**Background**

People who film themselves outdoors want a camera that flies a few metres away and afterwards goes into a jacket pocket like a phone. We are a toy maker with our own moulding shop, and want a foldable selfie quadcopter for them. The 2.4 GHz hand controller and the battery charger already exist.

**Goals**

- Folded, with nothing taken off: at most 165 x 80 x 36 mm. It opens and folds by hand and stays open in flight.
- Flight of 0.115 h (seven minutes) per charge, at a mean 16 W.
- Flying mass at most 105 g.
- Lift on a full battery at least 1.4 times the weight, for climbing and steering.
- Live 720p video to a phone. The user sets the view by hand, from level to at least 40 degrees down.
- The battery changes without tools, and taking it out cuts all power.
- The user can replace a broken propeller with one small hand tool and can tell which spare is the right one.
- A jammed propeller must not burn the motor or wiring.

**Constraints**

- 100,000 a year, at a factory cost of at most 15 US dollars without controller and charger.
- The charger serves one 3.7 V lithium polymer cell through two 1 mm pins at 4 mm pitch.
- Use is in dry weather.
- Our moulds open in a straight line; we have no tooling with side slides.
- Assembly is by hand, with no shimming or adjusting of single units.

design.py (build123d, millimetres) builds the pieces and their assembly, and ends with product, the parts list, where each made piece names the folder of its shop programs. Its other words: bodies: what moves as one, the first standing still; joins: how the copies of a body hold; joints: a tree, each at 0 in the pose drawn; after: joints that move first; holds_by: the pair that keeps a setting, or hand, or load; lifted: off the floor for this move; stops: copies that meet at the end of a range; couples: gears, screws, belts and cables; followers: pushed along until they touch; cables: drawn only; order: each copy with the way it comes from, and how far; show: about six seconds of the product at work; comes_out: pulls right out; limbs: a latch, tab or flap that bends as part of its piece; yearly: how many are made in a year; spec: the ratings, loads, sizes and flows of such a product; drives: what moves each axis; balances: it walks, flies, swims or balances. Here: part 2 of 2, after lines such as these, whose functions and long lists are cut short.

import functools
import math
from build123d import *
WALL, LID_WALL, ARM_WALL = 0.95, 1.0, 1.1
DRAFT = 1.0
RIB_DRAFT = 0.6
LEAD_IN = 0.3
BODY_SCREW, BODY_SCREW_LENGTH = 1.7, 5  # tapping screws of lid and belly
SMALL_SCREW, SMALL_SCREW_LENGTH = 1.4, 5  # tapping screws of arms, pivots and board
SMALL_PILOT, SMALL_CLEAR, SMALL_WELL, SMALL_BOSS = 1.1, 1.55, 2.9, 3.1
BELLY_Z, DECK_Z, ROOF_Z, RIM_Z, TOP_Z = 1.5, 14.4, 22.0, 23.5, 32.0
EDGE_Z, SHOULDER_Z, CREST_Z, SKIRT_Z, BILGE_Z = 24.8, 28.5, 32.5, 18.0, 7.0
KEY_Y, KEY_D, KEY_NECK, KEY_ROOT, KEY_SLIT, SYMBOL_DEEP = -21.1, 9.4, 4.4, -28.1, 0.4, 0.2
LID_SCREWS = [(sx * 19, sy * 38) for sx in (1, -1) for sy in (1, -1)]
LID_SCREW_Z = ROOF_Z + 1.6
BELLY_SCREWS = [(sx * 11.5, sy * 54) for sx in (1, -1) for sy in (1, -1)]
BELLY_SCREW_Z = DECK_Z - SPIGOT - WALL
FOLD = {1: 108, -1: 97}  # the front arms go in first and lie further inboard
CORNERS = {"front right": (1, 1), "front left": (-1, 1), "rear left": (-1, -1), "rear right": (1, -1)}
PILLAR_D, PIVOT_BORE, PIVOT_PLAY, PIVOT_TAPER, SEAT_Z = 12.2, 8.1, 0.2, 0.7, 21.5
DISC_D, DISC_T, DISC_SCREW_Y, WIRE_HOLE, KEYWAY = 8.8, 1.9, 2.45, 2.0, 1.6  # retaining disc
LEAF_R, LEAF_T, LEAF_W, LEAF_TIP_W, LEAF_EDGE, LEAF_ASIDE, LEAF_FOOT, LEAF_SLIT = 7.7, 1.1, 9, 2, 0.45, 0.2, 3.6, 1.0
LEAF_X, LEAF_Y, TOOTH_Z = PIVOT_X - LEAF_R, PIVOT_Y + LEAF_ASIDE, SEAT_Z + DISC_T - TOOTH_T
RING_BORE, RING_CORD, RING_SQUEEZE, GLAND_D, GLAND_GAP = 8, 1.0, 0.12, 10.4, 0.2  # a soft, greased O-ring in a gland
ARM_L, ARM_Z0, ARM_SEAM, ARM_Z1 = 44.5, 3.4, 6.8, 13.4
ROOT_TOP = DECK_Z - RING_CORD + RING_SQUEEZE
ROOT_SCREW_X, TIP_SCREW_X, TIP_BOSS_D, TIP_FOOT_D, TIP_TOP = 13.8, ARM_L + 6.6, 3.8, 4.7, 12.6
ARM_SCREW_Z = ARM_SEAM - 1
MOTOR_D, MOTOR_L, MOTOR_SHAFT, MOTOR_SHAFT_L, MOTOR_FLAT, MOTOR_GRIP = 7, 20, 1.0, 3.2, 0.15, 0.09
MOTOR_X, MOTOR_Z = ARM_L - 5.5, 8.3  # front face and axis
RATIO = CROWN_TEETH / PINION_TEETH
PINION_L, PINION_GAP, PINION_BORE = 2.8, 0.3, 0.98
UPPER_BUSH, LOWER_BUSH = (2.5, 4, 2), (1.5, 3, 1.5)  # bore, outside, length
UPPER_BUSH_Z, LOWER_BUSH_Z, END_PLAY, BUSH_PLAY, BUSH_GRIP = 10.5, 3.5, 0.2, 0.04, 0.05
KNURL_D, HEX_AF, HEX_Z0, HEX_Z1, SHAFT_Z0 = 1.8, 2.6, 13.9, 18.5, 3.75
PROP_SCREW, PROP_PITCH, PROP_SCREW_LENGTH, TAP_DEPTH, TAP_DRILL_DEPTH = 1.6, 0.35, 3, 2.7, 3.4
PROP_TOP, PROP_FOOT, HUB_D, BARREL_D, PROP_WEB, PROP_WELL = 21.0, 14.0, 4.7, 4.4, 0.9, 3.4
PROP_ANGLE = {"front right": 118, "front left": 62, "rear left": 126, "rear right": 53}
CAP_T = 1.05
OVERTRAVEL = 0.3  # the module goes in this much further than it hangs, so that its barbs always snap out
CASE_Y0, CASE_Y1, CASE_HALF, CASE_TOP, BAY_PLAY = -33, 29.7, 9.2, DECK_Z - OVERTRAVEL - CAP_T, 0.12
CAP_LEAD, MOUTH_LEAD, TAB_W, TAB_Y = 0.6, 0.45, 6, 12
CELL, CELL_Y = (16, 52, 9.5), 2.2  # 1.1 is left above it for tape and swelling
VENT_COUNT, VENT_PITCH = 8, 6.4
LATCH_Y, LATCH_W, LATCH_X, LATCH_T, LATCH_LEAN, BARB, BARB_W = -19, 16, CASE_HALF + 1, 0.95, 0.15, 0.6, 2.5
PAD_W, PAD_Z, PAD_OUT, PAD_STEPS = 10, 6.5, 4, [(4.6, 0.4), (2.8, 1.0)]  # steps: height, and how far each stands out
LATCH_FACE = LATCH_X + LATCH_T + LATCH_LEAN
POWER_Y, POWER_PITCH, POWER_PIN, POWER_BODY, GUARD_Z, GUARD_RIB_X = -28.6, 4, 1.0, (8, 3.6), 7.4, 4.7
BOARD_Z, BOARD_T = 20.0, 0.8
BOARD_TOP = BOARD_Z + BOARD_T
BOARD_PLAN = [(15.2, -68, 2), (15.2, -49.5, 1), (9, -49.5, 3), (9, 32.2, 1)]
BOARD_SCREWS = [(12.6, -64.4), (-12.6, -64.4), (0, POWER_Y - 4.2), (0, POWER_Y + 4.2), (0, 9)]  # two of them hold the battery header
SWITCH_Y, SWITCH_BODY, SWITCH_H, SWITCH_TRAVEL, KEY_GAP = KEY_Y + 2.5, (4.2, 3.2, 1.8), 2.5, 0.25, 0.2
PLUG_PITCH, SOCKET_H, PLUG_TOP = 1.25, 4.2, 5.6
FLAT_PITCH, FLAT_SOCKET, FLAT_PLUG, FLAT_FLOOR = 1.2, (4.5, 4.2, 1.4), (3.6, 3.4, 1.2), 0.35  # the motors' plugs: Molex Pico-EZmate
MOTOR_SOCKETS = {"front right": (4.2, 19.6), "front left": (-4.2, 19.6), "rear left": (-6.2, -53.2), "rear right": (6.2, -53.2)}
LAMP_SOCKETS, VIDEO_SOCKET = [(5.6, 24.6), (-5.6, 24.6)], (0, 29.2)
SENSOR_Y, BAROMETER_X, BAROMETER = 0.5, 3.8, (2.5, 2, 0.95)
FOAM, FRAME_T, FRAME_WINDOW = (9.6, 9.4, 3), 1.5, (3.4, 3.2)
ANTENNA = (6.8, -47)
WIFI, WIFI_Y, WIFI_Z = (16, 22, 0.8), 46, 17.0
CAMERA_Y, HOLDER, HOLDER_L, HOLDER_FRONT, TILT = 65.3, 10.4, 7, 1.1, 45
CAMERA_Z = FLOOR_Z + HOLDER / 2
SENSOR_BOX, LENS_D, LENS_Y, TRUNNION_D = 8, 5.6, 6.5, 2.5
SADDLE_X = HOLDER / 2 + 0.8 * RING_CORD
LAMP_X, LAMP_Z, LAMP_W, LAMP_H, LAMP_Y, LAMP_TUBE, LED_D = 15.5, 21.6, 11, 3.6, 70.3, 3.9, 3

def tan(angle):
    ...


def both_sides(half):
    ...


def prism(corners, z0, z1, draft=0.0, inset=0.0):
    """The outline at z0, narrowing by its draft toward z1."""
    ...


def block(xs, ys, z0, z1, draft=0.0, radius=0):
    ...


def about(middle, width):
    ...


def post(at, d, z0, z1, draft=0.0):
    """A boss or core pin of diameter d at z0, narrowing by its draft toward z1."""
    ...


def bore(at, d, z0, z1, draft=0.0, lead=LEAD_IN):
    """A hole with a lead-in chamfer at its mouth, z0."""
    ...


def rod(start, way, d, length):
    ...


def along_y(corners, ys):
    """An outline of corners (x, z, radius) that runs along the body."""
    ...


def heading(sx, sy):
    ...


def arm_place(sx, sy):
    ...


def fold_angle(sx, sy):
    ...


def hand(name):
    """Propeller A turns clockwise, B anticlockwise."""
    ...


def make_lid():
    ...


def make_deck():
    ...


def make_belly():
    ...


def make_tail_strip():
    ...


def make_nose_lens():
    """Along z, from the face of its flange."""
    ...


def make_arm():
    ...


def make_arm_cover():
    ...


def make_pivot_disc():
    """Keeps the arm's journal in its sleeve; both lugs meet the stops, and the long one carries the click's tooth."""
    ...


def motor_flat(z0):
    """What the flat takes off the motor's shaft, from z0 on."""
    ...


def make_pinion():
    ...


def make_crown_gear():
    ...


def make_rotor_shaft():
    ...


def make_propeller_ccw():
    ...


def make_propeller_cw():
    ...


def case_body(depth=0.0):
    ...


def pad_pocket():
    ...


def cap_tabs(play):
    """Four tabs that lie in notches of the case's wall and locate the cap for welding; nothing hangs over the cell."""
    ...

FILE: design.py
@functools.cache
def make_battery_case():
    ledge, root, shoulder = BELLY_Z + WALL + 0.02, CASE_TOP - WALL, LATCH_X + LATCH_T
    with BuildPart() as latch:
        leaf = [(LATCH_X + LATCH_LEAN, BELLY_Z, 0), (LATCH_FACE, BELLY_Z, 0), (shoulder, CASE_TOP - MOUTH_LEAD, 0), (shoulder - MOUTH_LEAD, CASE_TOP, 0),
                (CASE_HALF - WALL / 2, CASE_TOP, 0), (CASE_HALF - WALL / 2, root, 0), (LATCH_X, root, 0.4)]
        add(along_y(leaf, about(LATCH_Y, LATCH_W)))
        barb = [(LATCH_FACE - 0.4, ledge, 0), (LATCH_FACE + BARB, ledge, 0), (LATCH_FACE + BARB, ledge + 0.4, 0), (LATCH_FACE - 0.4, ledge + 2.8, 0)]
        add([along_y(barb, about(LATCH_Y + s * (LATCH_W - BARB_W) / 2, BARB_W)) for s in (1, -1)])
        # A hollow pad stands out of the belly, with two steps across the pull for a fingertip
        add([block((LATCH_FACE - 0.4, LATCH_FACE + PAD_OUT + out), about(LATCH_Y, PAD_W), BELLY_Z, z, DRAFT) for z, out in [(PAD_Z, 0), *PAD_STEPS]])
        add(pad_pocket(), mode=Mode.SUBTRACT)
    with BuildPart() as case:
        add(case_body())
        add(case_body(WALL), mode=Mode.SUBTRACT)
        add([latch.part, latch.part.mirror(Plane.YZ)])
        add(cap_tabs(0.05), mode=Mode.SUBTRACT)
        # Two ribs carry the protection board
        add([block(about(s * GUARD_RIB_X, WALL), (CASE_Y0 + WALL / 2, POWER_Y + 3), GUARD_Z, BELLY_Z + WALL / 2, -RIB_DRAFT) for s in (1, -1)])
        with BuildSketch(Plane.XY.offset(BELLY_Z)):
            with Locations((0, CELL_Y - 0.5)), GridLocations(0, VENT_PITCH, 1, VENT_COUNT):
                SlotOverall(12, 3.2)
        extrude(amount=WALL, mode=Mode.SUBTRACT)
    return case.part


@functools.cache
def make_battery_cap():
    with BuildPart() as cap:
        add(block(about(0, 2 * CASE_HALF), (CASE_Y0, CASE_Y1), CASE_TOP, CASE_TOP + CAP_T, radius=1.4))
        chamfer(cap.edges().group_by(Axis.Z)[-1], CAP_LEAD)
        add(cap_tabs(0))
        # Two ribs hold the protection board down on the case's ribs when the socket is pulled off its pins
        add([block(about(s * GUARD_RIB_X, 1), about(POWER_Y, 6), GUARD_Z + BOARD_T, CASE_TOP, -RIB_DRAFT) for s in (1, -1)])
        add(block(about(0, POWER_BODY[0] + 0.2), about(POWER_Y, POWER_BODY[1] + 0.2), CASE_TOP, DECK_Z), mode=Mode.SUBTRACT)
    return cap.part


# ---------------------------------------------------------------- Camera holder, board and foam
@functools.cache
def make_camera_holder():
    """z is the way the camera looks."""
    with BuildPart() as holder:
        add([block(about(0, HOLDER), about(0, HOLDER), 0, s * HOLDER_L / 2, RIB_DRAFT, 0.5) for s in (1, -1)])
        add(rod((-SADDLE_X - 1.2, 0, 0), (1, 0, 0), TRUNNION_D, 2 * SADDLE_X + 2.4))
        add(block(about(0, SENSOR_BOX + 0.05), about(0, SENSOR_BOX + 0.05), HOLDER_L / 2 - HOLDER_FRONT, -HOLDER_L, -RIB_DRAFT), mode=Mode.SUBTRACT)
        add(post((0, 0), LENS_D + 0.2, 0, HOLDER_L), mode=Mode.SUBTRACT)
    return holder.part


POWER_PINS = [(s * POWER_PITCH / 2, POWER_Y) for s in (1, -1)]


@functools.cache
def make_flight_board():
    with BuildPart() as board:
        add(prism(both_sides(BOARD_PLAN), 0, BOARD_T))
        add([post(at, SMALL_CLEAR + 0.15, 0, BOARD_T) for at in BOARD_SCREWS], mode=Mode.SUBTRACT)
    return board.part


@functools.cache
def make_foam_frame():
    """Foam tape, adhesive on both faces; the barometer stands free in its window."""
    with BuildPart() as frame:
        with BuildSketch():
            RectangleRounded(FOAM[0], FOAM[1], 1)
            RectangleRounded(*FRAME_WINDOW, 0.5, mode=Mode.SUBTRACT)
        extrude(amount=FRAME_T)
    return frame.part


@functools.cache
def make_sensor_foam():
    """Open-celled and without adhesive; it lies on the frame, clear of the barometer's vent, and keeps draughts and light off it."""
    with BuildPart() as foam:
        with BuildSketch():
            RectangleRounded(FOAM[0], FOAM[1], 1)
        extrude(amount=FOAM[2])
    return foam.part


# ---------------------------------------------------------------- Bought parts
def make_motor():
    """Coreless 7 x 20 can; the front face is at z = 0."""
    with BuildPart() as motor:
        add(post((0, 0), MOTOR_D, -MOTOR_L, 0))
        chamfer(motor.edges().filter_by(GeomType.CIRCLE), 0.25)
        add(post((0, 0), MOTOR_SHAFT + 0.06, 2 - MOTOR_L, 0), mode=Mode.SUBTRACT)
    return motor.part


def make_motor_shaft():
    with BuildPart() as shaft:
        add(post((0, 0), MOTOR_SHAFT, 2.05 - MOTOR_L, MOTOR_SHAFT_L))
        chamfer(shaft.edges().sort_by(Axis.Z)[-1], 0.1)
        add(motor_flat(PINION_GAP + LEAD_IN / 2), mode=Mode.SUBTRACT)
    return shaft.part


def make_bush(bore, outside, length):
    with BuildPart() as bush:
        add(post((0, 0), outside, 0, length))
        chamfer(bush.edges().filter_by(GeomType.CIRCLE), 0.15)
        add(post((0, 0), bore, 0, length), mode=Mode.SUBTRACT)
    return bush.part


def make_o_ring(bore):
    with BuildPart() as ring:
        Torus((bore + RING_CORD) / 2, RING_CORD / 2)
    return ring.part


def make_screw(d, length, head, high, point):
    """Pan head with a cross recess."""
    with BuildPart() as screw:
        with BuildSketch(Plane.XZ):
            tip = 0.15 if point > d / 2 else d / 2 - point
            Polygon((0, -length), (tip, -length), (d / 2, point - length), (d / 2, 0), (head / 2, 0), (head / 2, 0.55 * high), (0.34 * head, high), (0, high), align=None)
        revolve(axis=Axis.Z)
        with BuildSketch(Plane.XY.offset(high)):
            Rectangle(0.55 * head, 0.14 * head)
            Rectangle(0.14 * head, 0.55 * head)
        extrude(amount=-0.6 * high, mode=Mode.SUBTRACT)
    return screw.part


def make_cell():
    with BuildPart() as cell:
        Box(*CELL, align=(Align.CENTER, Align.CENTER, Align.MIN))
        fillet(cell.edges().filter_by(Axis.Y), 2)
    return cell.part


SOCKET_TOP = CASE_TOP + CAP_T


def make_protection_board():
    """With the module's two-pole socket on it."""
    with BuildPart() as board:
        add(block(about(0, 2 * (CASE_HALF - WALL) - 0.4), (CASE_Y0 + WALL + 0.15, POWER_Y + 3.2), GUARD_Z, GUARD_Z + BOARD_T, radius=0.6))
        add(block(about(0, POWER_BODY[0]), about(POWER_Y, POWER_BODY[1]), GUARD_Z + BOARD_T, SOCKET_TOP))
        add([bore(at, POWER_PIN, SOCKET_TOP, SOCKET_TOP - 4.6) for at in POWER_PINS], mode=Mode.SUBTRACT)
    return board.part


def make_power_header():
    with BuildPart() as header:
        add(block(about(0, POWER_BODY[0]), about(POWER_Y, POWER_BODY[1]), DECK_Z + 0.1, BOARD_Z))
        add([post(at, POWER_PIN, SOCKET_TOP - 4, DECK_Z + 0.1) for at in POWER_PINS])
        chamfer(header.edges().group_by(Axis.Z)[0], 0.3)
    return header.part


def make_barometer():
    with BuildPart() as sensor:
        Box(*BAROMETER, align=(Align.CENTER, Align.CENTER, Align.MIN))
    return sensor.part


def make_switch():
    with BuildPart() as switch:
        Box(*SWITCH_BODY, align=(Align.CENTER, Align.CENTER, Align.MIN))
        add(post((0, 0), 2.1, 0.8 - SWITCH_TRAVEL, SWITCH_H), mode=Mode.SUBTRACT)
    return switch.part


def make_switch_button():
    with BuildPart() as button:
        add(post((0, 0), 2, 0.8, SWITCH_H))
    return button.part


def socket_width(poles):
    return (poles - 1) * PLUG_PITCH + 3


def make_socket(poles):
    """Upright header of 1.25 mm pitch with a keyway."""
    with BuildPart() as socket:
        Box(socket_width(poles), 3.2, SOCKET_H, align=(Align.CENTER, Align.CENTER, Align.MIN))
        add([block(about(0, socket_width(poles) - 1), about(0, 2.2), 1.7, SOCKET_H), block(about(0, 1), (0, 2), 1.7, SOCKET_H)], mode=Mode.SUBTRACT)
    return socket.part


def make_plug(poles):
    with BuildPart() as plug:
        add([block(about(0, socket_width(poles) - 0.96), about(0, 2.24), 1.7, SOCKET_H), block(about(0, 0.9), (0, 1.5), 2.2, SOCKET_H)])
        add(block(about(0, socket_width(poles)), about(0, 2.8), SOCKET_H, PLUG_TOP))
    return plug.part


def make_motor_socket():
    """Flat socket, open above; the notch that the leads leave by, toward +x, keys the plug."""
    with BuildPart() as socket:
        Box(*FLAT_SOCKET, align=(Align.CENTER, Align.CENTER, Align.MIN))
        add(block(about(0, FLAT_PLUG[0] - 0.04), about(0, FLAT_PLUG[1] - 0.04), FLAT_FLOOR, FLAT_SOCKET[2]), mode=Mode.SUBTRACT)
        add(block((0, FLAT_SOCKET[0]), about(0, 2 * FLAT_PITCH), FLAT_FLOOR, FLAT_SOCKET[2]), mode=Mode.SUBTRACT)
    return socket.part


def make_motor_plug():
    """Flat enough to pass the arm's journal and the pivot disc on its leads."""
    with BuildPart() as plug:
        add(block(about(0, FLAT_PLUG[0]), about(0, FLAT_PLUG[1]), FLAT_FLOOR, FLAT_FLOOR + FLAT_PLUG[2]))
        chamfer(plug.edges().group_by(Axis.Z)[0], 0.15)
        add(block((0, FLAT_SOCKET[0] / 2), about(0, 2 * FLAT_PITCH - 0.1), FLAT_FLOOR, FLAT_FLOOR + FLAT_PLUG[2]))
    return plug.part


def make_wifi_board():
    with BuildPart() as board:
        Box(*WIFI, align=(Align.CENTER, Align.CENTER, Align.MIN))
        add([block(about(0, 12), about(-1, 12), WIFI[2], WIFI[2] + 1.6), block(about(0, 9), about(8.5, 3), WIFI[2], WIFI[2] + 1.4)])
    return board.part


CAMERA_BACK = HOLDER_L / 2 - HOLDER_FRONT - 4.5


def make_camera():
    with BuildPart() as camera:
        add([block(about(0, SENSOR_BOX), about(0, SENSOR_BOX), CAMERA_BACK, HOLDER_L / 2 - HOLDER_FRONT), post((0, 0), LENS_D, 0, LENS_Y)])
        add(post((0, 0), 3, LENS_Y, LENS_Y - 0.6, 45), mode=Mode.SUBTRACT)
    return camera.part


def make_led():
    with BuildPart() as led:
        add(post((0, 0), LED_D, 1, 5.16))
        fillet(led.edges().sort_by(Axis.Z)[-1], 1.4)
        add([post((0, 0), 3.8, 0, 1), *[block(about(s * 1.25, 0.5), about(0, 0.5), -4, 0) for s in (1, -1)]])
    return led.part


# ---------------------------------------------------------------- Places
ARMS = {name: arm_place(*corner) for name, corner in CORNERS.items()}
CLOCKWISE = [name for name in CORNERS if hand(name) == "A"]
ROTORS = {name: ARMS[name] * Location((ARM_L, 0, 0), (0, 0, PROP_ANGLE[name] - heading(*CORNERS[name]))) for name in CORNERS}
MOTOR_PLACE = Plane((MOTOR_X, 0, MOTOR_Z), x_dir=(0, 0, -1), z_dir=(1, 0, 0)).location
CAMERA_PLACE = Plane((0, CAMERA_Y, CAMERA_Z), x_dir=(1, 0, 0), z_dir=(0, 1, 0)).location
LAMP_PLACES = [Plane((s * LAMP_X, LAMP_Y, LAMP_Z), x_dir=(1, 0, 0), z_dir=(0, 1, 0)).location for s in (1, -1)]
LED_SEAT = -LAMP_TUBE - 1
MOTOR_PLUGS = {name: Location((x, y, BOARD_TOP), (0, 0, 0 if x > 0 else 180)) for name, (x, y) in MOTOR_SOCKETS.items()}
FROM_BELOW = Rot(180, 0, 0)

if __name__ == "__main__":
    motor, motor_shaft, upper_bush, lower_bush = make_motor(), make_motor_shaft(), make_bush(*UPPER_BUSH), make_bush(*LOWER_BUSH)
    body_screw = make_screw(BODY_SCREW, BODY_SCREW_LENGTH, 3.2, 1.4, 1.36)
    small_screw = make_screw(SMALL_SCREW, SMALL_SCREW_LENGTH, 2.7, 1.15, 1.12)
    prop_screw = make_screw(PROP_SCREW, PROP_SCREW_LENGTH, 3.2, 1.3, 0.2)
    pivot_ring, camera_ring, led = make_o_ring(RING_BORE), make_o_ring(TRUNNION_D), make_led()
    socket, plug, motor_socket, motor_plug = make_socket(2), make_plug(2), make_motor_socket(), make_motor_plug()
    assembly = Compound(children=[
        Location() * make_deck(),  # Deck-1
        Location() * make_belly(),  # Belly-1
        Location() * make_lid(),  # Lid-1
        Location() * make_tail_strip(),  # Tail strip-1
        *[place * make_nose_lens() for place in LAMP_PLACES],  # Nose lens
        *[place * Pos(0, 0, LED_SEAT) * led for place in LAMP_PLACES],  # Nose LED
        *[Pos(*at, LID_SCREW_Z) * FROM_BELOW * body_screw for at in LID_SCREWS],  # Lid screw
        *[Pos(*at, BELLY_SCREW_Z) * FROM_BELOW * body_screw for at in BELLY_SCREWS],  # Belly screw
        *[arm * make_arm() for arm in ARMS.values()],  # Arm
        *[arm * make_arm_cover() for arm in ARMS.values()],  # Arm cover
        *[arm * Pos(x, 0, ARM_SCREW_Z) * FROM_BELOW * small_screw for arm in ARMS.values() for x in (ROOT_SCREW_X, TIP_SCREW_X)],  # Arm screw
        *[arm * Pos(0, 0, (ROOT_TOP + DECK_Z) / 2) * pivot_ring for arm in ARMS.values()],  # Pivot O-ring
        *[arm * Pos(0, 0, SEAT_Z) * make_pivot_disc() for arm in ARMS.values()],  # Pivot disc
        *[arm * Pos(0, s * DISC_SCREW_Y, SEAT_Z + DISC_T) * small_screw for arm in ARMS.values() for s in (1, -1)],  # Disc screw
        *[arm * MOTOR_PLACE * motor for arm in ARMS.values()],  # Motor
        *[arm * MOTOR_PLACE * motor_shaft for arm in ARMS.values()],  # Motor shaft
        *[arm * MOTOR_PLACE * Pos(0, 0, PINION_GAP) * make_pinion() for arm in ARMS.values()],  # Pinion
        *[arm * Pos(ARM_L, 0) * make_crown_gear() for arm in ARMS.values()],  # Crown gear
        *[arm * Pos(ARM_L, 0, UPPER_BUSH_Z) * upper_bush for arm in ARMS.values()],  # Upper bush
        *[arm * Pos(ARM_L, 0, LOWER_BUSH_Z) * lower_bush for arm in ARMS.values()],  # Lower bush
        *[rotor * make_rotor_shaft() for rotor in ROTORS.values()],  # Rotor shaft
        *[ROTORS[name] * make_propeller_cw() for name in CLOCKWISE],  # Propeller A
        *[ROTORS[name] * make_propeller_ccw() for name in CORNERS if name not in CLOCKWISE],  # Propeller B
        *[rotor * Pos(0, 0, HEX_Z1 + PROP_WEB) * prop_screw for rotor in ROTORS.values()],  # Propeller screw
        Pos(0, 0, BOARD_Z) * make_flight_board(),  # Flight board-1
        *[Pos(*at, BOARD_TOP) * small_screw for at in BOARD_SCREWS],  # Board screw
        Pos(BAROMETER_X, SENSOR_Y, BOARD_TOP) * make_barometer(),  # Barometer-1
        Pos(BAROMETER_X, SENSOR_Y, BOARD_TOP) * make_foam_frame(),  # Foam frame-1
        Pos(BAROMETER_X, SENSOR_Y, BOARD_TOP + FRAME_T) * make_sensor_foam(),  # Sensor foam-1
        Pos(0, SWITCH_Y, BOARD_TOP) * make_switch(),  # Power switch-1
        Pos(0, SWITCH_Y, BOARD_TOP) * make_switch_button(),  # Switch button-1
        Location() * make_power_header(),  # Power header-1
        *[place * motor_socket for place in MOTOR_PLUGS.values()],  # Motor socket
        *[place * motor_plug for place in MOTOR_PLUGS.values()],  # Motor plug
        *[Pos(*at, BOARD_TOP) * socket for at in LAMP_SOCKETS],  # Socket
        *[Pos(*at, BOARD_TOP) * plug for at in LAMP_SOCKETS],  # Plug
        Pos(*VIDEO_SOCKET, BOARD_TOP) * make_socket(4),  # Video socket-1
        Pos(*VIDEO_SOCKET, BOARD_TOP) * make_plug(4),  # Video plug-1
        Pos(0, WIFI_Y, WIFI_Z) * make_wifi_board(),  # Wi-Fi board-1
        CAMERA_PLACE * make_camera_holder(),  # Camera holder-1
        CAMERA_PLACE * make_camera(),  # Camera-1
        *[Location((s * (HOLDER / 2 + SADDLE_X) / 2, CAMERA_Y, CAMERA_Z), (0, 90, 0)) * camera_ring for s in (1, -1)],  # Camera O-ring
        Location() * make_battery_case(),  # Battery case-1
        Location() * make_battery_cap(),  # Battery cap-1
        Pos(0, CELL_Y, BELLY_Z + WALL) * make_cell(),  # Cell-1
        Location() * make_protection_board(),  # Protection board-1
    ])


# ---------------------------------------------------------------- Product
UP, DOWN = [0, 0, 1], [0, 0, -1]
NUMBER = {name: k + 1 for k, name in enumerate(CORNERS)}
PROPELLER = {name: f"Propeller {hand(name)}-{(k + 1) // 2}" for name, k in NUMBER.items()}
KEY_SWING = math.degrees((SWITCH_TRAVEL + KEY_GAP) / (SWITCH_Y - KEY_ROOT))
LATCH_SWING, LEAF_SWING = 4.5, 8.5
STOW_SKEW = {1: 2, -1: 0}  # stowed propellers lie along the body, turned by this much


def point(place, x=0.0, y=0.0, z=0.0):
    return [round(v, 4) for v in (place * Pos(x, y, z)).position]


def way(place, x, y, z):
    return [round(b - a, 6) for a, b in zip(place.position, (place * Pos(x, y, z)).position)]


def copies(piece, count):
    return [f"{piece}-{k + 1}" for k in range(count)]


def pair(piece, k):
    return [f"{piece}-{2 * k - 1}", f"{piece}-{2 * k}"]


def spin(name):
    return -1 if name in CLOCKWISE else 1


def stow_angle(name):
    """How far this rotor turns so that its propeller lies along the body once the arm is folded."""
    sx, sy = CORNERS[name]
    return (spin(name) * (90 + sx * STOW_SKEW[sy] - PROP_ANGLE[name] - fold_angle(sx, sy))) % 180


def cable(d, finish, bend, stations):
    """A lead along straight runs between stations (body, point), with round bends."""
    spots = [Vector(*at) for _, at in stations]
    runs = [(b - a).normalized() for a, b in zip(spots, spots[1:])]
    through = [(stations[0][0], spots[0], runs[0])]
    for (body, _), spot, come, go in zip(stations[1:], spots[1:], runs, runs[1:]):
        reach = bend * tan(come.get_angle(go) / 2)
        through += [(body, spot - come * reach, come), (body, spot + go * reach, go)] if reach > 0.01 else [(body, spot, go)]
    through.append((stations[-1][0], spots[-1], runs[-1]))
    return {"d": d, "finish": finish, "through": [[body, [round(v, 3) for v in at], [round(v, 4) for v in along]] for body, at, along in through]}


PLUG_Z = BOARD_TOP + PLUG_TOP
LOOP_Z = PLUG_Z + 2.5


def motor_lead(name, side, finish):
    """From the end cap past the screw boss, up the hollow journal and in a slack loop to the plug."""
    (sx, sy), (x, y), arm = CORNERS[name], MOTOR_SOCKETS[name], ARMS[name]
    inside = [(MOTOR_X - MOTOR_L, 2.5, MOTOR_Z), (10, 2.5, MOTOR_Z), (5, 0.4, MOTOR_Z), (0, 0.4, MOTOR_Z), (0, 0.4, SEAT_Z + DISC_T)]
    stations = [(f"arm {name}", point(arm, u, side * v, z)) for u, v, z in inside]
    top, pole, mouth, level = stations[-1][1], y + side * sx * FLAT_PITCH / 2, abs(x) + FLAT_SOCKET[0] / 2, BOARD_TOP + FLAT_FLOOR + FLAT_PLUG[2] / 2
    if sy > 0:
        out = 15 - side * sx * 0.5
        loop = [(top[0], top[1], 26), (sx * out, 45 + side * sx * 0.3, 26), (sx * out, pole, 24.2), (sx * (mouth + 3.2), pole, 24.2), (sx * (mouth + 1.2), pole, level)]
    else:
        loop = [(top[0], top[1], 27), (sx * 18.5, pole + 2.5, 27.5), (sx * (mouth + 2.6), pole, 27.5), (sx * (mouth + 2.6), pole, level)]
    return cable(0.7, finish, 2.3, stations + [("frame", at) for at in (*loop, (sx * mouth, pole, level))])


def cell_lead(s, finish):
    """From the cell's tab round a slack bend to the underside of the protection board."""
    x, low = s * 6.5, BELLY_Z + WALL + 1.5
    return cable(1.0, finish, 3, [("battery", at) for at in [(x, CELL_Y - CELL[1] / 2, low), (x, POWER_Y - 1, low), (x, POWER_Y - 1, GUARD_Z)]])


def lamp_lead(s, side, finish):
    x, y = LAMP_SOCKETS[s < 0]
    pole, leg, end = x + side * PLUG_PITCH / 2, s * LAMP_X + side * 1.25, LAMP_Y + LED_SEAT - 4
    return cable(0.6, finish, 2.1, [("frame", at) for at in [(pole, y, PLUG_Z), (pole, y, LOOP_Z - 0.3), (pole + s * 2, 36, LOOP_Z - 0.3), (pole + s * 4, 50, LAMP_Z), (leg, end - 4, LAMP_Z), (leg, end, LAMP_Z)]])


def video_lead(k, finish):
    x, y, end = (k - 1.5) * PLUG_PITCH, VIDEO_SOCKET[1], WIFI_Y - WIFI[1] / 2 + 1.5
    return cable(0.6, finish, 2.1, [("frame", at) for at in [(x, y, PLUG_Z), (x, y, LOOP_Z), (x, end, LOOP_Z), (x, end, WIFI_Z + WIFI[2])]])


def arm_steps(name):
    k, along = NUMBER[name], way(ARMS[name], 1, 0, 0)
    return [
        {"group": f"motor {k}", "steps": [{"put": [f"Motor-{k}", f"Motor shaft-{k}"]}, {"put": [f"Pinion-{k}"], "from": along, "travel": 6}]},
        {"group": f"cover {k}", "steps": [{"put": [f"Arm cover-{k}"]}, {"put": [f"Lower bush-{k}"], "from": UP, "travel": 6}]},
        {"group": f"arm {k}", "steps": [
            {"put": [f"Arm-{k}"]},
            {"put": [f"Upper bush-{k}"], "from": DOWN, "travel": 10},
            {"put": [f"Rotor shaft-{k}"], "from": UP, "travel": 14},
            {"put": [f"@motor {k}"], "from": DOWN, "travel": 10},
            {"put": [f"Crown gear-{k}"], "from": DOWN, "travel": 10},
            {"put": [f"@cover {k}"], "from": DOWN, "travel": 8},
            {"put": pair("Arm screw", k), "from": DOWN, "travel": 10},
            {"put": [f"Pivot O-ring-{k}"], "from": UP, "travel": 10}]},
        {"put": [f"@arm {k}"], "from": DOWN, "travel": 12},
        {"put": [f"Pivot disc-{k}"], "from": UP, "travel": 10},
        {"put": pair("Disc screw", k), "from": UP, "travel": 10}]


def click_spring(name):
    """About 5 N/mm at the tooth: 0.4 preloaded at the stop and 1.05 on the crest. It holds the arm with about 50 mN m and pulls it home with 10 to 16."""
    sx, sy = CORNERS[name]
    root, half = LEAF_X - LEAF_FOOT, (LEAF_W + LEAF_SLIT) / 2
    xs, ys = sorted((sx * (root + 0.05), sx * (LEAF_X + LEAF_SLIT / 2))), sorted((sy * (LEAF_Y - half), sy * (LEAF_Y + half)))
    return {"name": f"click {name}", "of": "Deck-1", "box": [[xs[0], ys[0], DECK_Z - 0.2], [xs[1], ys[1], SEAT_Z + DISC_T + 0.6]],
            "at": [sx * root, sy * LEAF_Y, DECK_Z + LEAF_T / 2], "axis": [0, -sx, 0], "range": [0, LEAF_SWING]}


def moulded(folder, material, finish):
    return {"folder": folder, "material": material, "finish": finish}


def bought(name, material, finish, grams):
    return {"bought": name, "material": material, "finish": finish, "grams": grams}


BLACK = "#1b1b1d plastic"
MOTOR_NAME = "coreless brushed DC motor 7 x 20 mm, 3.7 V 5 W, 65000 rpm, 0.43 ohm, shaft with flat"
SWITCH_NAME = "SMD tactile switch 4.2 x 3.2 x 2.5 mm, 1.6 N"
FRONT, REAR = [n for n in CORNERS if CORNERS[n][1] > 0], [n for n in CORNERS if CORNERS[n][1] < 0]

product = {
    "name": "Folding selfie quadcopter",
    "yearly": 100000,
    "balances": True,
    "pieces": {
        "Deck": moulded("deck", "ABS", BLACK),
        "Belly": moulded("belly", "ABS", BLACK),
        "Lid": moulded("lid", "ABS", "#f3f1f6 plastic"),
        "Tail strip": moulded("tail_strip", "PC", "#4a8fb5 plastic"),  # translucent, so that the tail LEDs shine through
        "Nose lens": moulded("nose_lens", "PC", "clear"),
        "Arm": moulded("arm", "ABS", BLACK),
        "Arm cover": moulded("arm_cover", "ABS", BLACK),
        "Pivot disc": moulded("pivot_disc", "acetal (POM)", "white plastic"),
        "Pinion": moulded("pinion", "PA6", "white plastic"),
        "Crown gear": moulded("crown_gear", "acetal (POM)", "white plastic"),
        "Propeller A": moulded("propeller_a", "PA6", "#242527 plastic"),
        "Propeller B": moulded("propeller_b", "PA6", "#242527 plastic"),
        "Camera holder": moulded("camera_holder", "ABS", BLACK),
        "Battery case": moulded("battery_case", "ABS", BLACK),
        "Battery cap": moulded("battery_cap", "ABS", BLACK),
        "Rotor shaft": {"folder": "rotor_shaft", "material": "stainless steel 304", "finish": "stainless steel",
                        "threads": [{"male": False, "d": PROP_SCREW, "pitch": PROP_PITCH, "from": [0, 0, HEX_Z1], "to": [0, 0, HEX_Z1 - TAP_DEPTH]}]},
        "Flight board": {"folder": "flight_board", "material": "FR4", "finish": "green"},
        "Foam frame": {"folder": "foam_frame", "material": "foam", "finish": "dark grey foam"},
        "Sensor foam": {"folder": "sensor_foam", "material": "foam", "finish": "dark grey foam"},
        "Motor": bought(MOTOR_NAME, "steel", "nickel", 3.05),
        "Motor shaft": bought(MOTOR_NAME, "steel", "steel", 0.13),
        "Upper bush": bought("oil-filled sintered bronze bush 2.5 x 4 x 2", "sintered bronze", "bronze", 0.1),
        "Lower bush": bought("oil-filled sintered bronze bush 1.5 x 3 x 1.5", "sintered bronze", "bronze", 0.05),
        "Pivot O-ring": {"bought": "ORING 8x1"},  # 50 Shore A, greased with the journal: about 4 N on its seat and 5 mN m of friction
        "Camera O-ring": {"bought": "ORING 2.5x1"},
        "Lid screw": {"bought": "TAPPING 1.7x5"},
        "Belly screw": {"bought": "TAPPING 1.7x5"},
        "Arm screw": {"bought": "TAPPING 1.4x5", "finish": "blackened steel"},
        "Disc screw": {"bought": "TAPPING 1.4x5"},
        "Board screw": {"bought": "TAPPING 1.4x5"},
        "Propeller screw": {**bought("pan head screw M1.6 x 3 with nylon locking patch, DIN 267-28", "steel", "blackened steel", 0.11),
                            "threads": [{"male": True, "d": PROP_SCREW, "pitch": PROP_PITCH, "from": [0, 0, 0], "to": [0, 0, -PROP_SCREW_LENGTH]}]},
        "Nose LED": {"bought": "LED 3", "finish": "clear"},
        "Barometer": bought("BMP280 barometric pressure sensor, 3 V", "steel", "steel", 0.01),
        "Power switch": bought(SWITCH_NAME, "PA6", "steel", 0.04),
        "Switch button": bought(SWITCH_NAME, "PA6", "black plastic", 0.01),
        "Power header": bought("2-pole battery pin header, 4 mm pitch, 10 A", "PA6", "black plastic", 0.3),
        "Motor socket": bought("2-pole flat socket, 1.2 mm pitch, 3 A, Molex Pico-EZmate 78171", "PA6", "ivory plastic", 0.04),
        "Motor plug": bought("2-pole keyed flat plug, 1.2 mm pitch, 3 A, Molex Pico-EZmate 78172", "PA6", "black plastic", 0.02),
        "Socket": bought("2-pole upright socket, 1.25 mm pitch, 2.5 A", "PA6", "ivory plastic", 0.06),
        "Plug": bought("2-pole keyed plug, 1.25 mm pitch, 2.5 A", "PA6", "white plastic", 0.03),
        "Video socket": bought("4-pole upright socket, 1.25 mm pitch, 2 A", "PA6", "ivory plastic", 0.1),
        "Video plug": bought("4-pole keyed plug, 1.25 mm pitch, 2 A", "PA6", "white plastic", 0.05),
        "Wi-Fi board": bought("720p Wi-Fi video module, 3.7 V 0.8 W", "FR4", "#1c4f8a plastic", 1.6),
        "Camera": bought("720p camera module 8 x 8 mm with lens and ribbon", "PC", "black plastic", 0.5),
        "Cell": bought("lithium polymer cell 951652, 3.7 V 500 mAh 25C", "aluminium", "aluminium", 13),
        "Protection board": bought("1S 10 A protection board with thermistor and 2-pole socket", "FR4", "green plastic", 0.6),
    },
    "bodies": {
        "frame": ["Deck-1"],
        **{f"arm {name}": [f"{piece}-{k}" for piece in ("Arm", "Arm cover", "Pivot disc", "Pivot O-ring", "Motor", "Upper bush", "Lower bush")] + pair("Arm screw", k) + pair("Disc screw", k) for name, k in NUMBER.items()},
        **{f"rotor {name}": [f"Rotor shaft-{k}", f"Crown gear-{k}", PROPELLER[name], f"Propeller screw-{k}"] for name, k in NUMBER.items()},
        **{f"motor {name}": [f"Motor shaft-{k}", f"Pinion-{k}"] for name, k in NUMBER.items()},
        "camera": ["Camera holder-1", "Camera-1", *copies("Camera O-ring", 2)],
        "button": ["Switch button-1"],
        "battery": ["Battery case-1", "Battery cap-1", "Cell-1", "Protection board-1"],
    },
    "joins": [
        *[[f"{a}-{k}", f"{b}-{k}", "press"] for k in NUMBER.values() for a, b in (("Pinion", "Motor shaft"), ("Crown gear", "Rotor shaft"), ("Upper bush", "Arm"), ("Lower bush", "Arm cover"))],
        *[[f"Nose LED-{k}", f"Nose lens-{k}", "glue"] for k in (1, 2)],
        *[[part, "Flight board-1", "solder"] for part in (*copies("Motor socket", 4), *copies("Socket", 2), "Video socket-1", "Power switch-1", "Power header-1", "Barometer-1")],
        # The plugs hold by their friction locks and pull out by hand
        *[[a, b, "press"] for a, b in (*zip(copies("Motor plug", 4), copies("Motor socket", 4)), *zip(copies("Plug", 2), copies("Socket", 2)), ("Video plug-1", "Video socket-1"))],
        # The weld is ultrasonic; foam, cell and Wi-Fi board are stuck on with adhesive tape, and the protection board is clamped between the ribs of case and cap
        ["Foam frame-1", "Flight board-1", "glue"], ["Sensor foam-1", "Foam frame-1", "glue"], ["Wi-Fi board-1", "Deck-1", "glue"], ["Camera-1", "Camera holder-1", "glue"],
        ["Cell-1", "Battery case-1", "glue"], ["Battery cap-1", "Battery case-1", "weld"],
    ],

    "joints": [
        *[{"name": f"fold {name}", "type": "hinge", "on": "frame", "moves": f"arm {name}", "at": point(ARMS[name], z=DECK_Z), "axis": [0, 0, -sx * sy], "range": [0, FOLD[sy]],
           "after": {f"rotor {name}": stow_angle(name)}, "holds_by": [f"Pivot O-ring-{NUMBER[name]}", "Deck-1"]} for name, (sx, sy) in CORNERS.items()],
        *[{"name": f"rotor {name}", "type": "hinge", "on": f"arm {name}", "moves": f"rotor {name}", "at": point(ARMS[name], ARM_L, 0, UPPER_BUSH_Z), "axis": [0, 0, spin(name)]} for name in CORNERS],
        *[{"name": f"motor {name}", "type": "hinge", "on": f"arm {name}", "moves": f"motor {name}", "at": point(ARMS[name], MOTOR_X, 0, MOTOR_Z), "axis": way(ARMS[name], -spin(name), 0, 0)} for name in CORNERS],
        {"name": "camera tilt", "type": "hinge", "on": "frame", "moves": "camera", "at": [0, CAMERA_Y, CAMERA_Z], "axis": [-1, 0, 0], "range": [0, TILT], "holds_by": ["Camera O-ring-1", "Deck-1"]},
        {"name": "button", "type": "slide", "on": "frame", "moves": "button", "at": [0, SWITCH_Y, BOARD_TOP + SWITCH_BODY[2]], "axis": DOWN, "range": [0, SWITCH_TRAVEL], "holds_by": ["Switch button-1", "Power switch-1"]},
        {"name": "battery", "type": "slide", "on": "frame", "moves": "battery", "at": [0, LATCH_Y, BILGE_Z], "axis": DOWN, "range": [-OVERTRAVEL, 15], "comes_out": True, "lifted": True,
         "after": {"latch right": LATCH_SWING, "latch left": LATCH_SWING}, "holds_by": ["latch right", "Belly-1"]},
    ],
    "limbs": [
        {"name": "power key", "of": "Lid-1", "box": [[-(KEY_D + KEY_SLIT) / 2, KEY_ROOT + 0.05, BOARD_TOP], [(KEY_D + KEY_SLIT) / 2, KEY_Y + (KEY_D + KEY_SLIT) / 2, TOP_Z + 1]],
         "at": [0, KEY_ROOT, TOP_Z - 0.7], "axis": [-1, 0, 0], "range": [0, KEY_SWING]},
        *[{"name": f"latch {side}", "of": "Battery case-1", "box": [[min(s * (LATCH_X - 0.3), s * 17), LATCH_Y - LATCH_W / 2 - 0.2, 0], [max(s * (LATCH_X - 0.3), s * 17), LATCH_Y + LATCH_W / 2 + 0.2, CASE_TOP - WALL - 0.05]],
           "at": [s * (LATCH_X + LATCH_T / 2), LATCH_Y, CASE_TOP - WALL], "axis": [0, s, 0], "range": [0, LATCH_SWING]} for side, s in (("right", 1), ("left", -1))],
        *[click_spring(name) for name in CORNERS],
    ],
    "followers": [
        *[{"joint": f"click {name}", "between": [f"click {name}", f"Pivot disc-{k}"], "toward": -1} for name, k in NUMBER.items()],
        {"joint": "button", "between": ["Switch button-1", "power key"], "toward": -1},
    ],
    "stops": [
        *[{"joint": f"fold {name}", "at": at, "between": [f"Pivot disc-{k}", "Deck-1"]} for name, k in NUMBER.items() for at in (0, FOLD[CORNERS[name][1]])],
        *[{"joint": "camera tilt", "at": at, "between": ["Camera holder-1", "Deck-1"]} for at in (0, TILT)],
        {"joint": "battery", "at": -OVERTRAVEL, "between": ["Battery cap-1", "Deck-1"]},
    ],
    "couples": [{"follows": f"motor {name}", "drive": f"rotor {name}", "ratio": RATIO, "between": [f"Pinion-{k}", f"Crown gear-{k}"]} for name, k in NUMBER.items()],
    # A rotor hovers at 12600 rpm and 1.4 A. Full throttle on a full cell is 15700 rpm and 2.1 A (rated); the peak is at the drivers' limit of 2.4 A.
    "drives": [{"joint": f"rotor {name}", "by": [f"Motor-{k}", f"Motor shaft-{k}"], "rated": 0.0027, "peak": 0.0032, "speed": 94000} for name, k in NUMBER.items()],
    # VBAT: cell, 3.7 V, 5 A in hover and 9.9 A with all four motors at their limit, by its two tabs to the protection board and through the power header J1 to the board's planes.
    # +3V0: regulator U5 from VBAT, 40 mA, for controller U1, inertial sensor U2, barometer U3 and radio U4, all on the flight board.
    # Motors: VBAT and low-side MOSFETs Q1 to Q4 with 2 A flywheel diodes, by the 3 A sockets J2 to J5 and two AWG 28 leads through each hollow pivot, which their plug passes.
    # Poles: pin 1 of J1 to J8 is plus, and takes the red lead or a motor's white one; a nose LED has its anode on red.
    # Seen on its shaft, a motor turns against its rotor: propeller B takes a clockwise motor (red, blue), propeller A an anticlockwise one (white, black).
    # A stalled motor would take 8.6 A: U1 reads an 8 milliohm shunt under each MOSFET in every pulse, shortens the pulses to hold 2.4 A, and stops all four once that has kept them under 60 % for 0.3 s.
    # Lamps: VBAT and Q5, 8 mA each; the tail LEDs are on the board, the nose LEDs hang on J6 and J7.
    # Video: VBAT through the high-side switch Q6, 0.22 A, and two serial lines by J8 to the Wi-Fi board, which feeds the camera by its ribbon.
    # Antennas: a quarter-wave wire on each of the two boards; their far ends are open, and the radio's is taped to the deck.
    # Stop: the radio's stop command turns Q1 to Q4 off, the power key SW1 turns Q1 to Q6 off; pulling the battery isolates everything. There are no brakes or encoders.
    "cables": [
        *[motor_lead(name, side, finish) for name in CORNERS for side, finish in zip((-1, 1), ("white plastic", "black plastic") if name in CLOCKWISE else ("red plastic", "blue plastic"))],
        *[lamp_lead(s, side, finish) for s in (1, -1) for side, finish in ((-1, "red plastic"), (1, "black plastic"))],
        *[video_lead(k, f"{colour} plastic") for k, colour in enumerate(("red", "black", "yellow", "white"))],
        cable(0.3, "amber plastic", 1.0, [("frame", (0, WIFI_Y + 10, WIFI_Z + 1.6)), ("frame", (0, 58.4, WIFI_Z + 1.6)), ("frame", (0, 58.4, 23)), ("frame", (0, 60.8, 23)), ("camera", (0, 60.8, CAMERA_Z)), ("camera", (0, CAMERA_Y + CAMERA_BACK, CAMERA_Z))]),
        cable(0.7, "grey plastic", 2.3, [("frame", (*ANTENNA, BOARD_TOP)), ("frame", (*ANTENNA, 25)), ("frame", (13.5, -43, 25)), ("frame", (13.5, -22, ROOF_Z + WALL + 0.4))]),
        cable(0.7, "grey plastic", 2.3, [("frame", (-7, 54.5, WIFI_Z + WIFI[2])), ("frame", (-7, 54.5, 24.5)), ("frame", (-3, 49, 24.5)), ("frame", (4.5, 42, 24.5)), ("frame", (4.5, 34, 24.5))]),
        *[cell_lead(s, finish) for s, finish in ((-1, "red plastic"), (1, "black plastic"))],
    ],
    "order": [
        {"put": ["Deck-1"]},
        *[step for name in CORNERS for step in arm_steps(name)],
        {"group": "board", "steps": [
            {"put": ["Flight board-1"]},
            {"put": [*copies("Motor socket", 4), *copies("Socket", 2), "Video socket-1", "Barometer-1"], "from": UP, "travel": 6},
            {"put": ["Power switch-1", "Switch button-1"], "from": UP, "travel": 6},
            {"put": ["Power header-1"], "from": DOWN, "travel": 6},
            {"put": ["Foam frame-1"], "from": UP, "travel": 6},
            {"put": ["Sensor foam-1"], "from": UP, "travel": 6}]},
        {"put": ["@board"], "from": UP, "travel": 20},
        {"put": copies("Board screw", len(BOARD_SCREWS)), "from": UP, "travel": 10},
        {"put": ["Wi-Fi board-1"], "from": UP, "travel": 15},
        {"group": "camera", "steps": [
            {"put": ["Camera holder-1"]},
            {"put": ["Camera-1"], "from": [0, -1, 0], "travel": 12},
            {"put": ["Camera O-ring-1"], "from": [1, 0, 0], "travel": 4},
            {"put": ["Camera O-ring-2"], "from": [-1, 0, 0], "travel": 4}]},
        {"put": ["@camera"], "from": UP, "travel": 15},
        *[step for k in (1, 2) for step in (
            {"group": f"lamp {k}", "steps": [{"put": [f"Nose lens-{k}"]}, {"put": [f"Nose LED-{k}"], "from": [0, -1, 0], "travel": 8}]},
            {"put": [f"@lamp {k}"], "from": UP, "travel": 10})],
        {"put": [*copies("Motor plug", 4), *copies("Plug", 2), "Video plug-1"], "from": UP, "travel": 6},
        {"put": ["Tail strip-1"], "from": UP, "travel": 10},
        {"put": ["Lid-1"], "from": UP, "travel": 15},
        {"put": copies("Lid screw", 4), "from": DOWN, "travel": 12},
        {"put": ["Belly-1"], "from": DOWN, "travel": 16},
        {"put": copies("Belly screw", 4), "from": DOWN, "travel": 20},
        {"put": list(PROPELLER.values()), "from": UP, "travel": 8},
        {"put": copies("Propeller screw", 4), "from": UP, "travel": 8},
        {"group": "battery", "steps": [
            {"put": ["Battery case-1"]},
            {"put": ["Cell-1", "Protection board-1"], "from": UP, "travel": 15},
            {"put": ["Battery cap-1"], "from": UP, "travel": 6}]},
        {"put": ["@battery"], "from": DOWN, "travel": 16},
    ],
    "show": [
        {"move": {f"rotor {name}": stow_angle(name) for name in CORNERS}, "seconds": 0.4},
        {"move": {f"fold {name}": FOLD[1] for name in FRONT}, "seconds": 0.7},
        {"move": {f"fold {name}": FOLD[-1] for name in REAR}, "seconds": 0.7},
        {"move": {f"fold {name}": 0 for name in REAR}, "seconds": 0.7},
        {"move": {f"fold {name}": 0 for name in FRONT}, "seconds": 0.7},
        {"move": {"power key": KEY_SWING}, "seconds": 0.2},
        {"move": {"power key": 0, "camera tilt": 30}, "light": True, "seconds": 0.4},
        {"move": {f"rotor {name}": 2880 for name in CORNERS}, "seconds": 2.5, "steady": True},
    ],
    "spec": {"grams": 86, "size": [None, None, 32], "volts": 3.7, "watts": 16, "run_hours": 0.115},
}
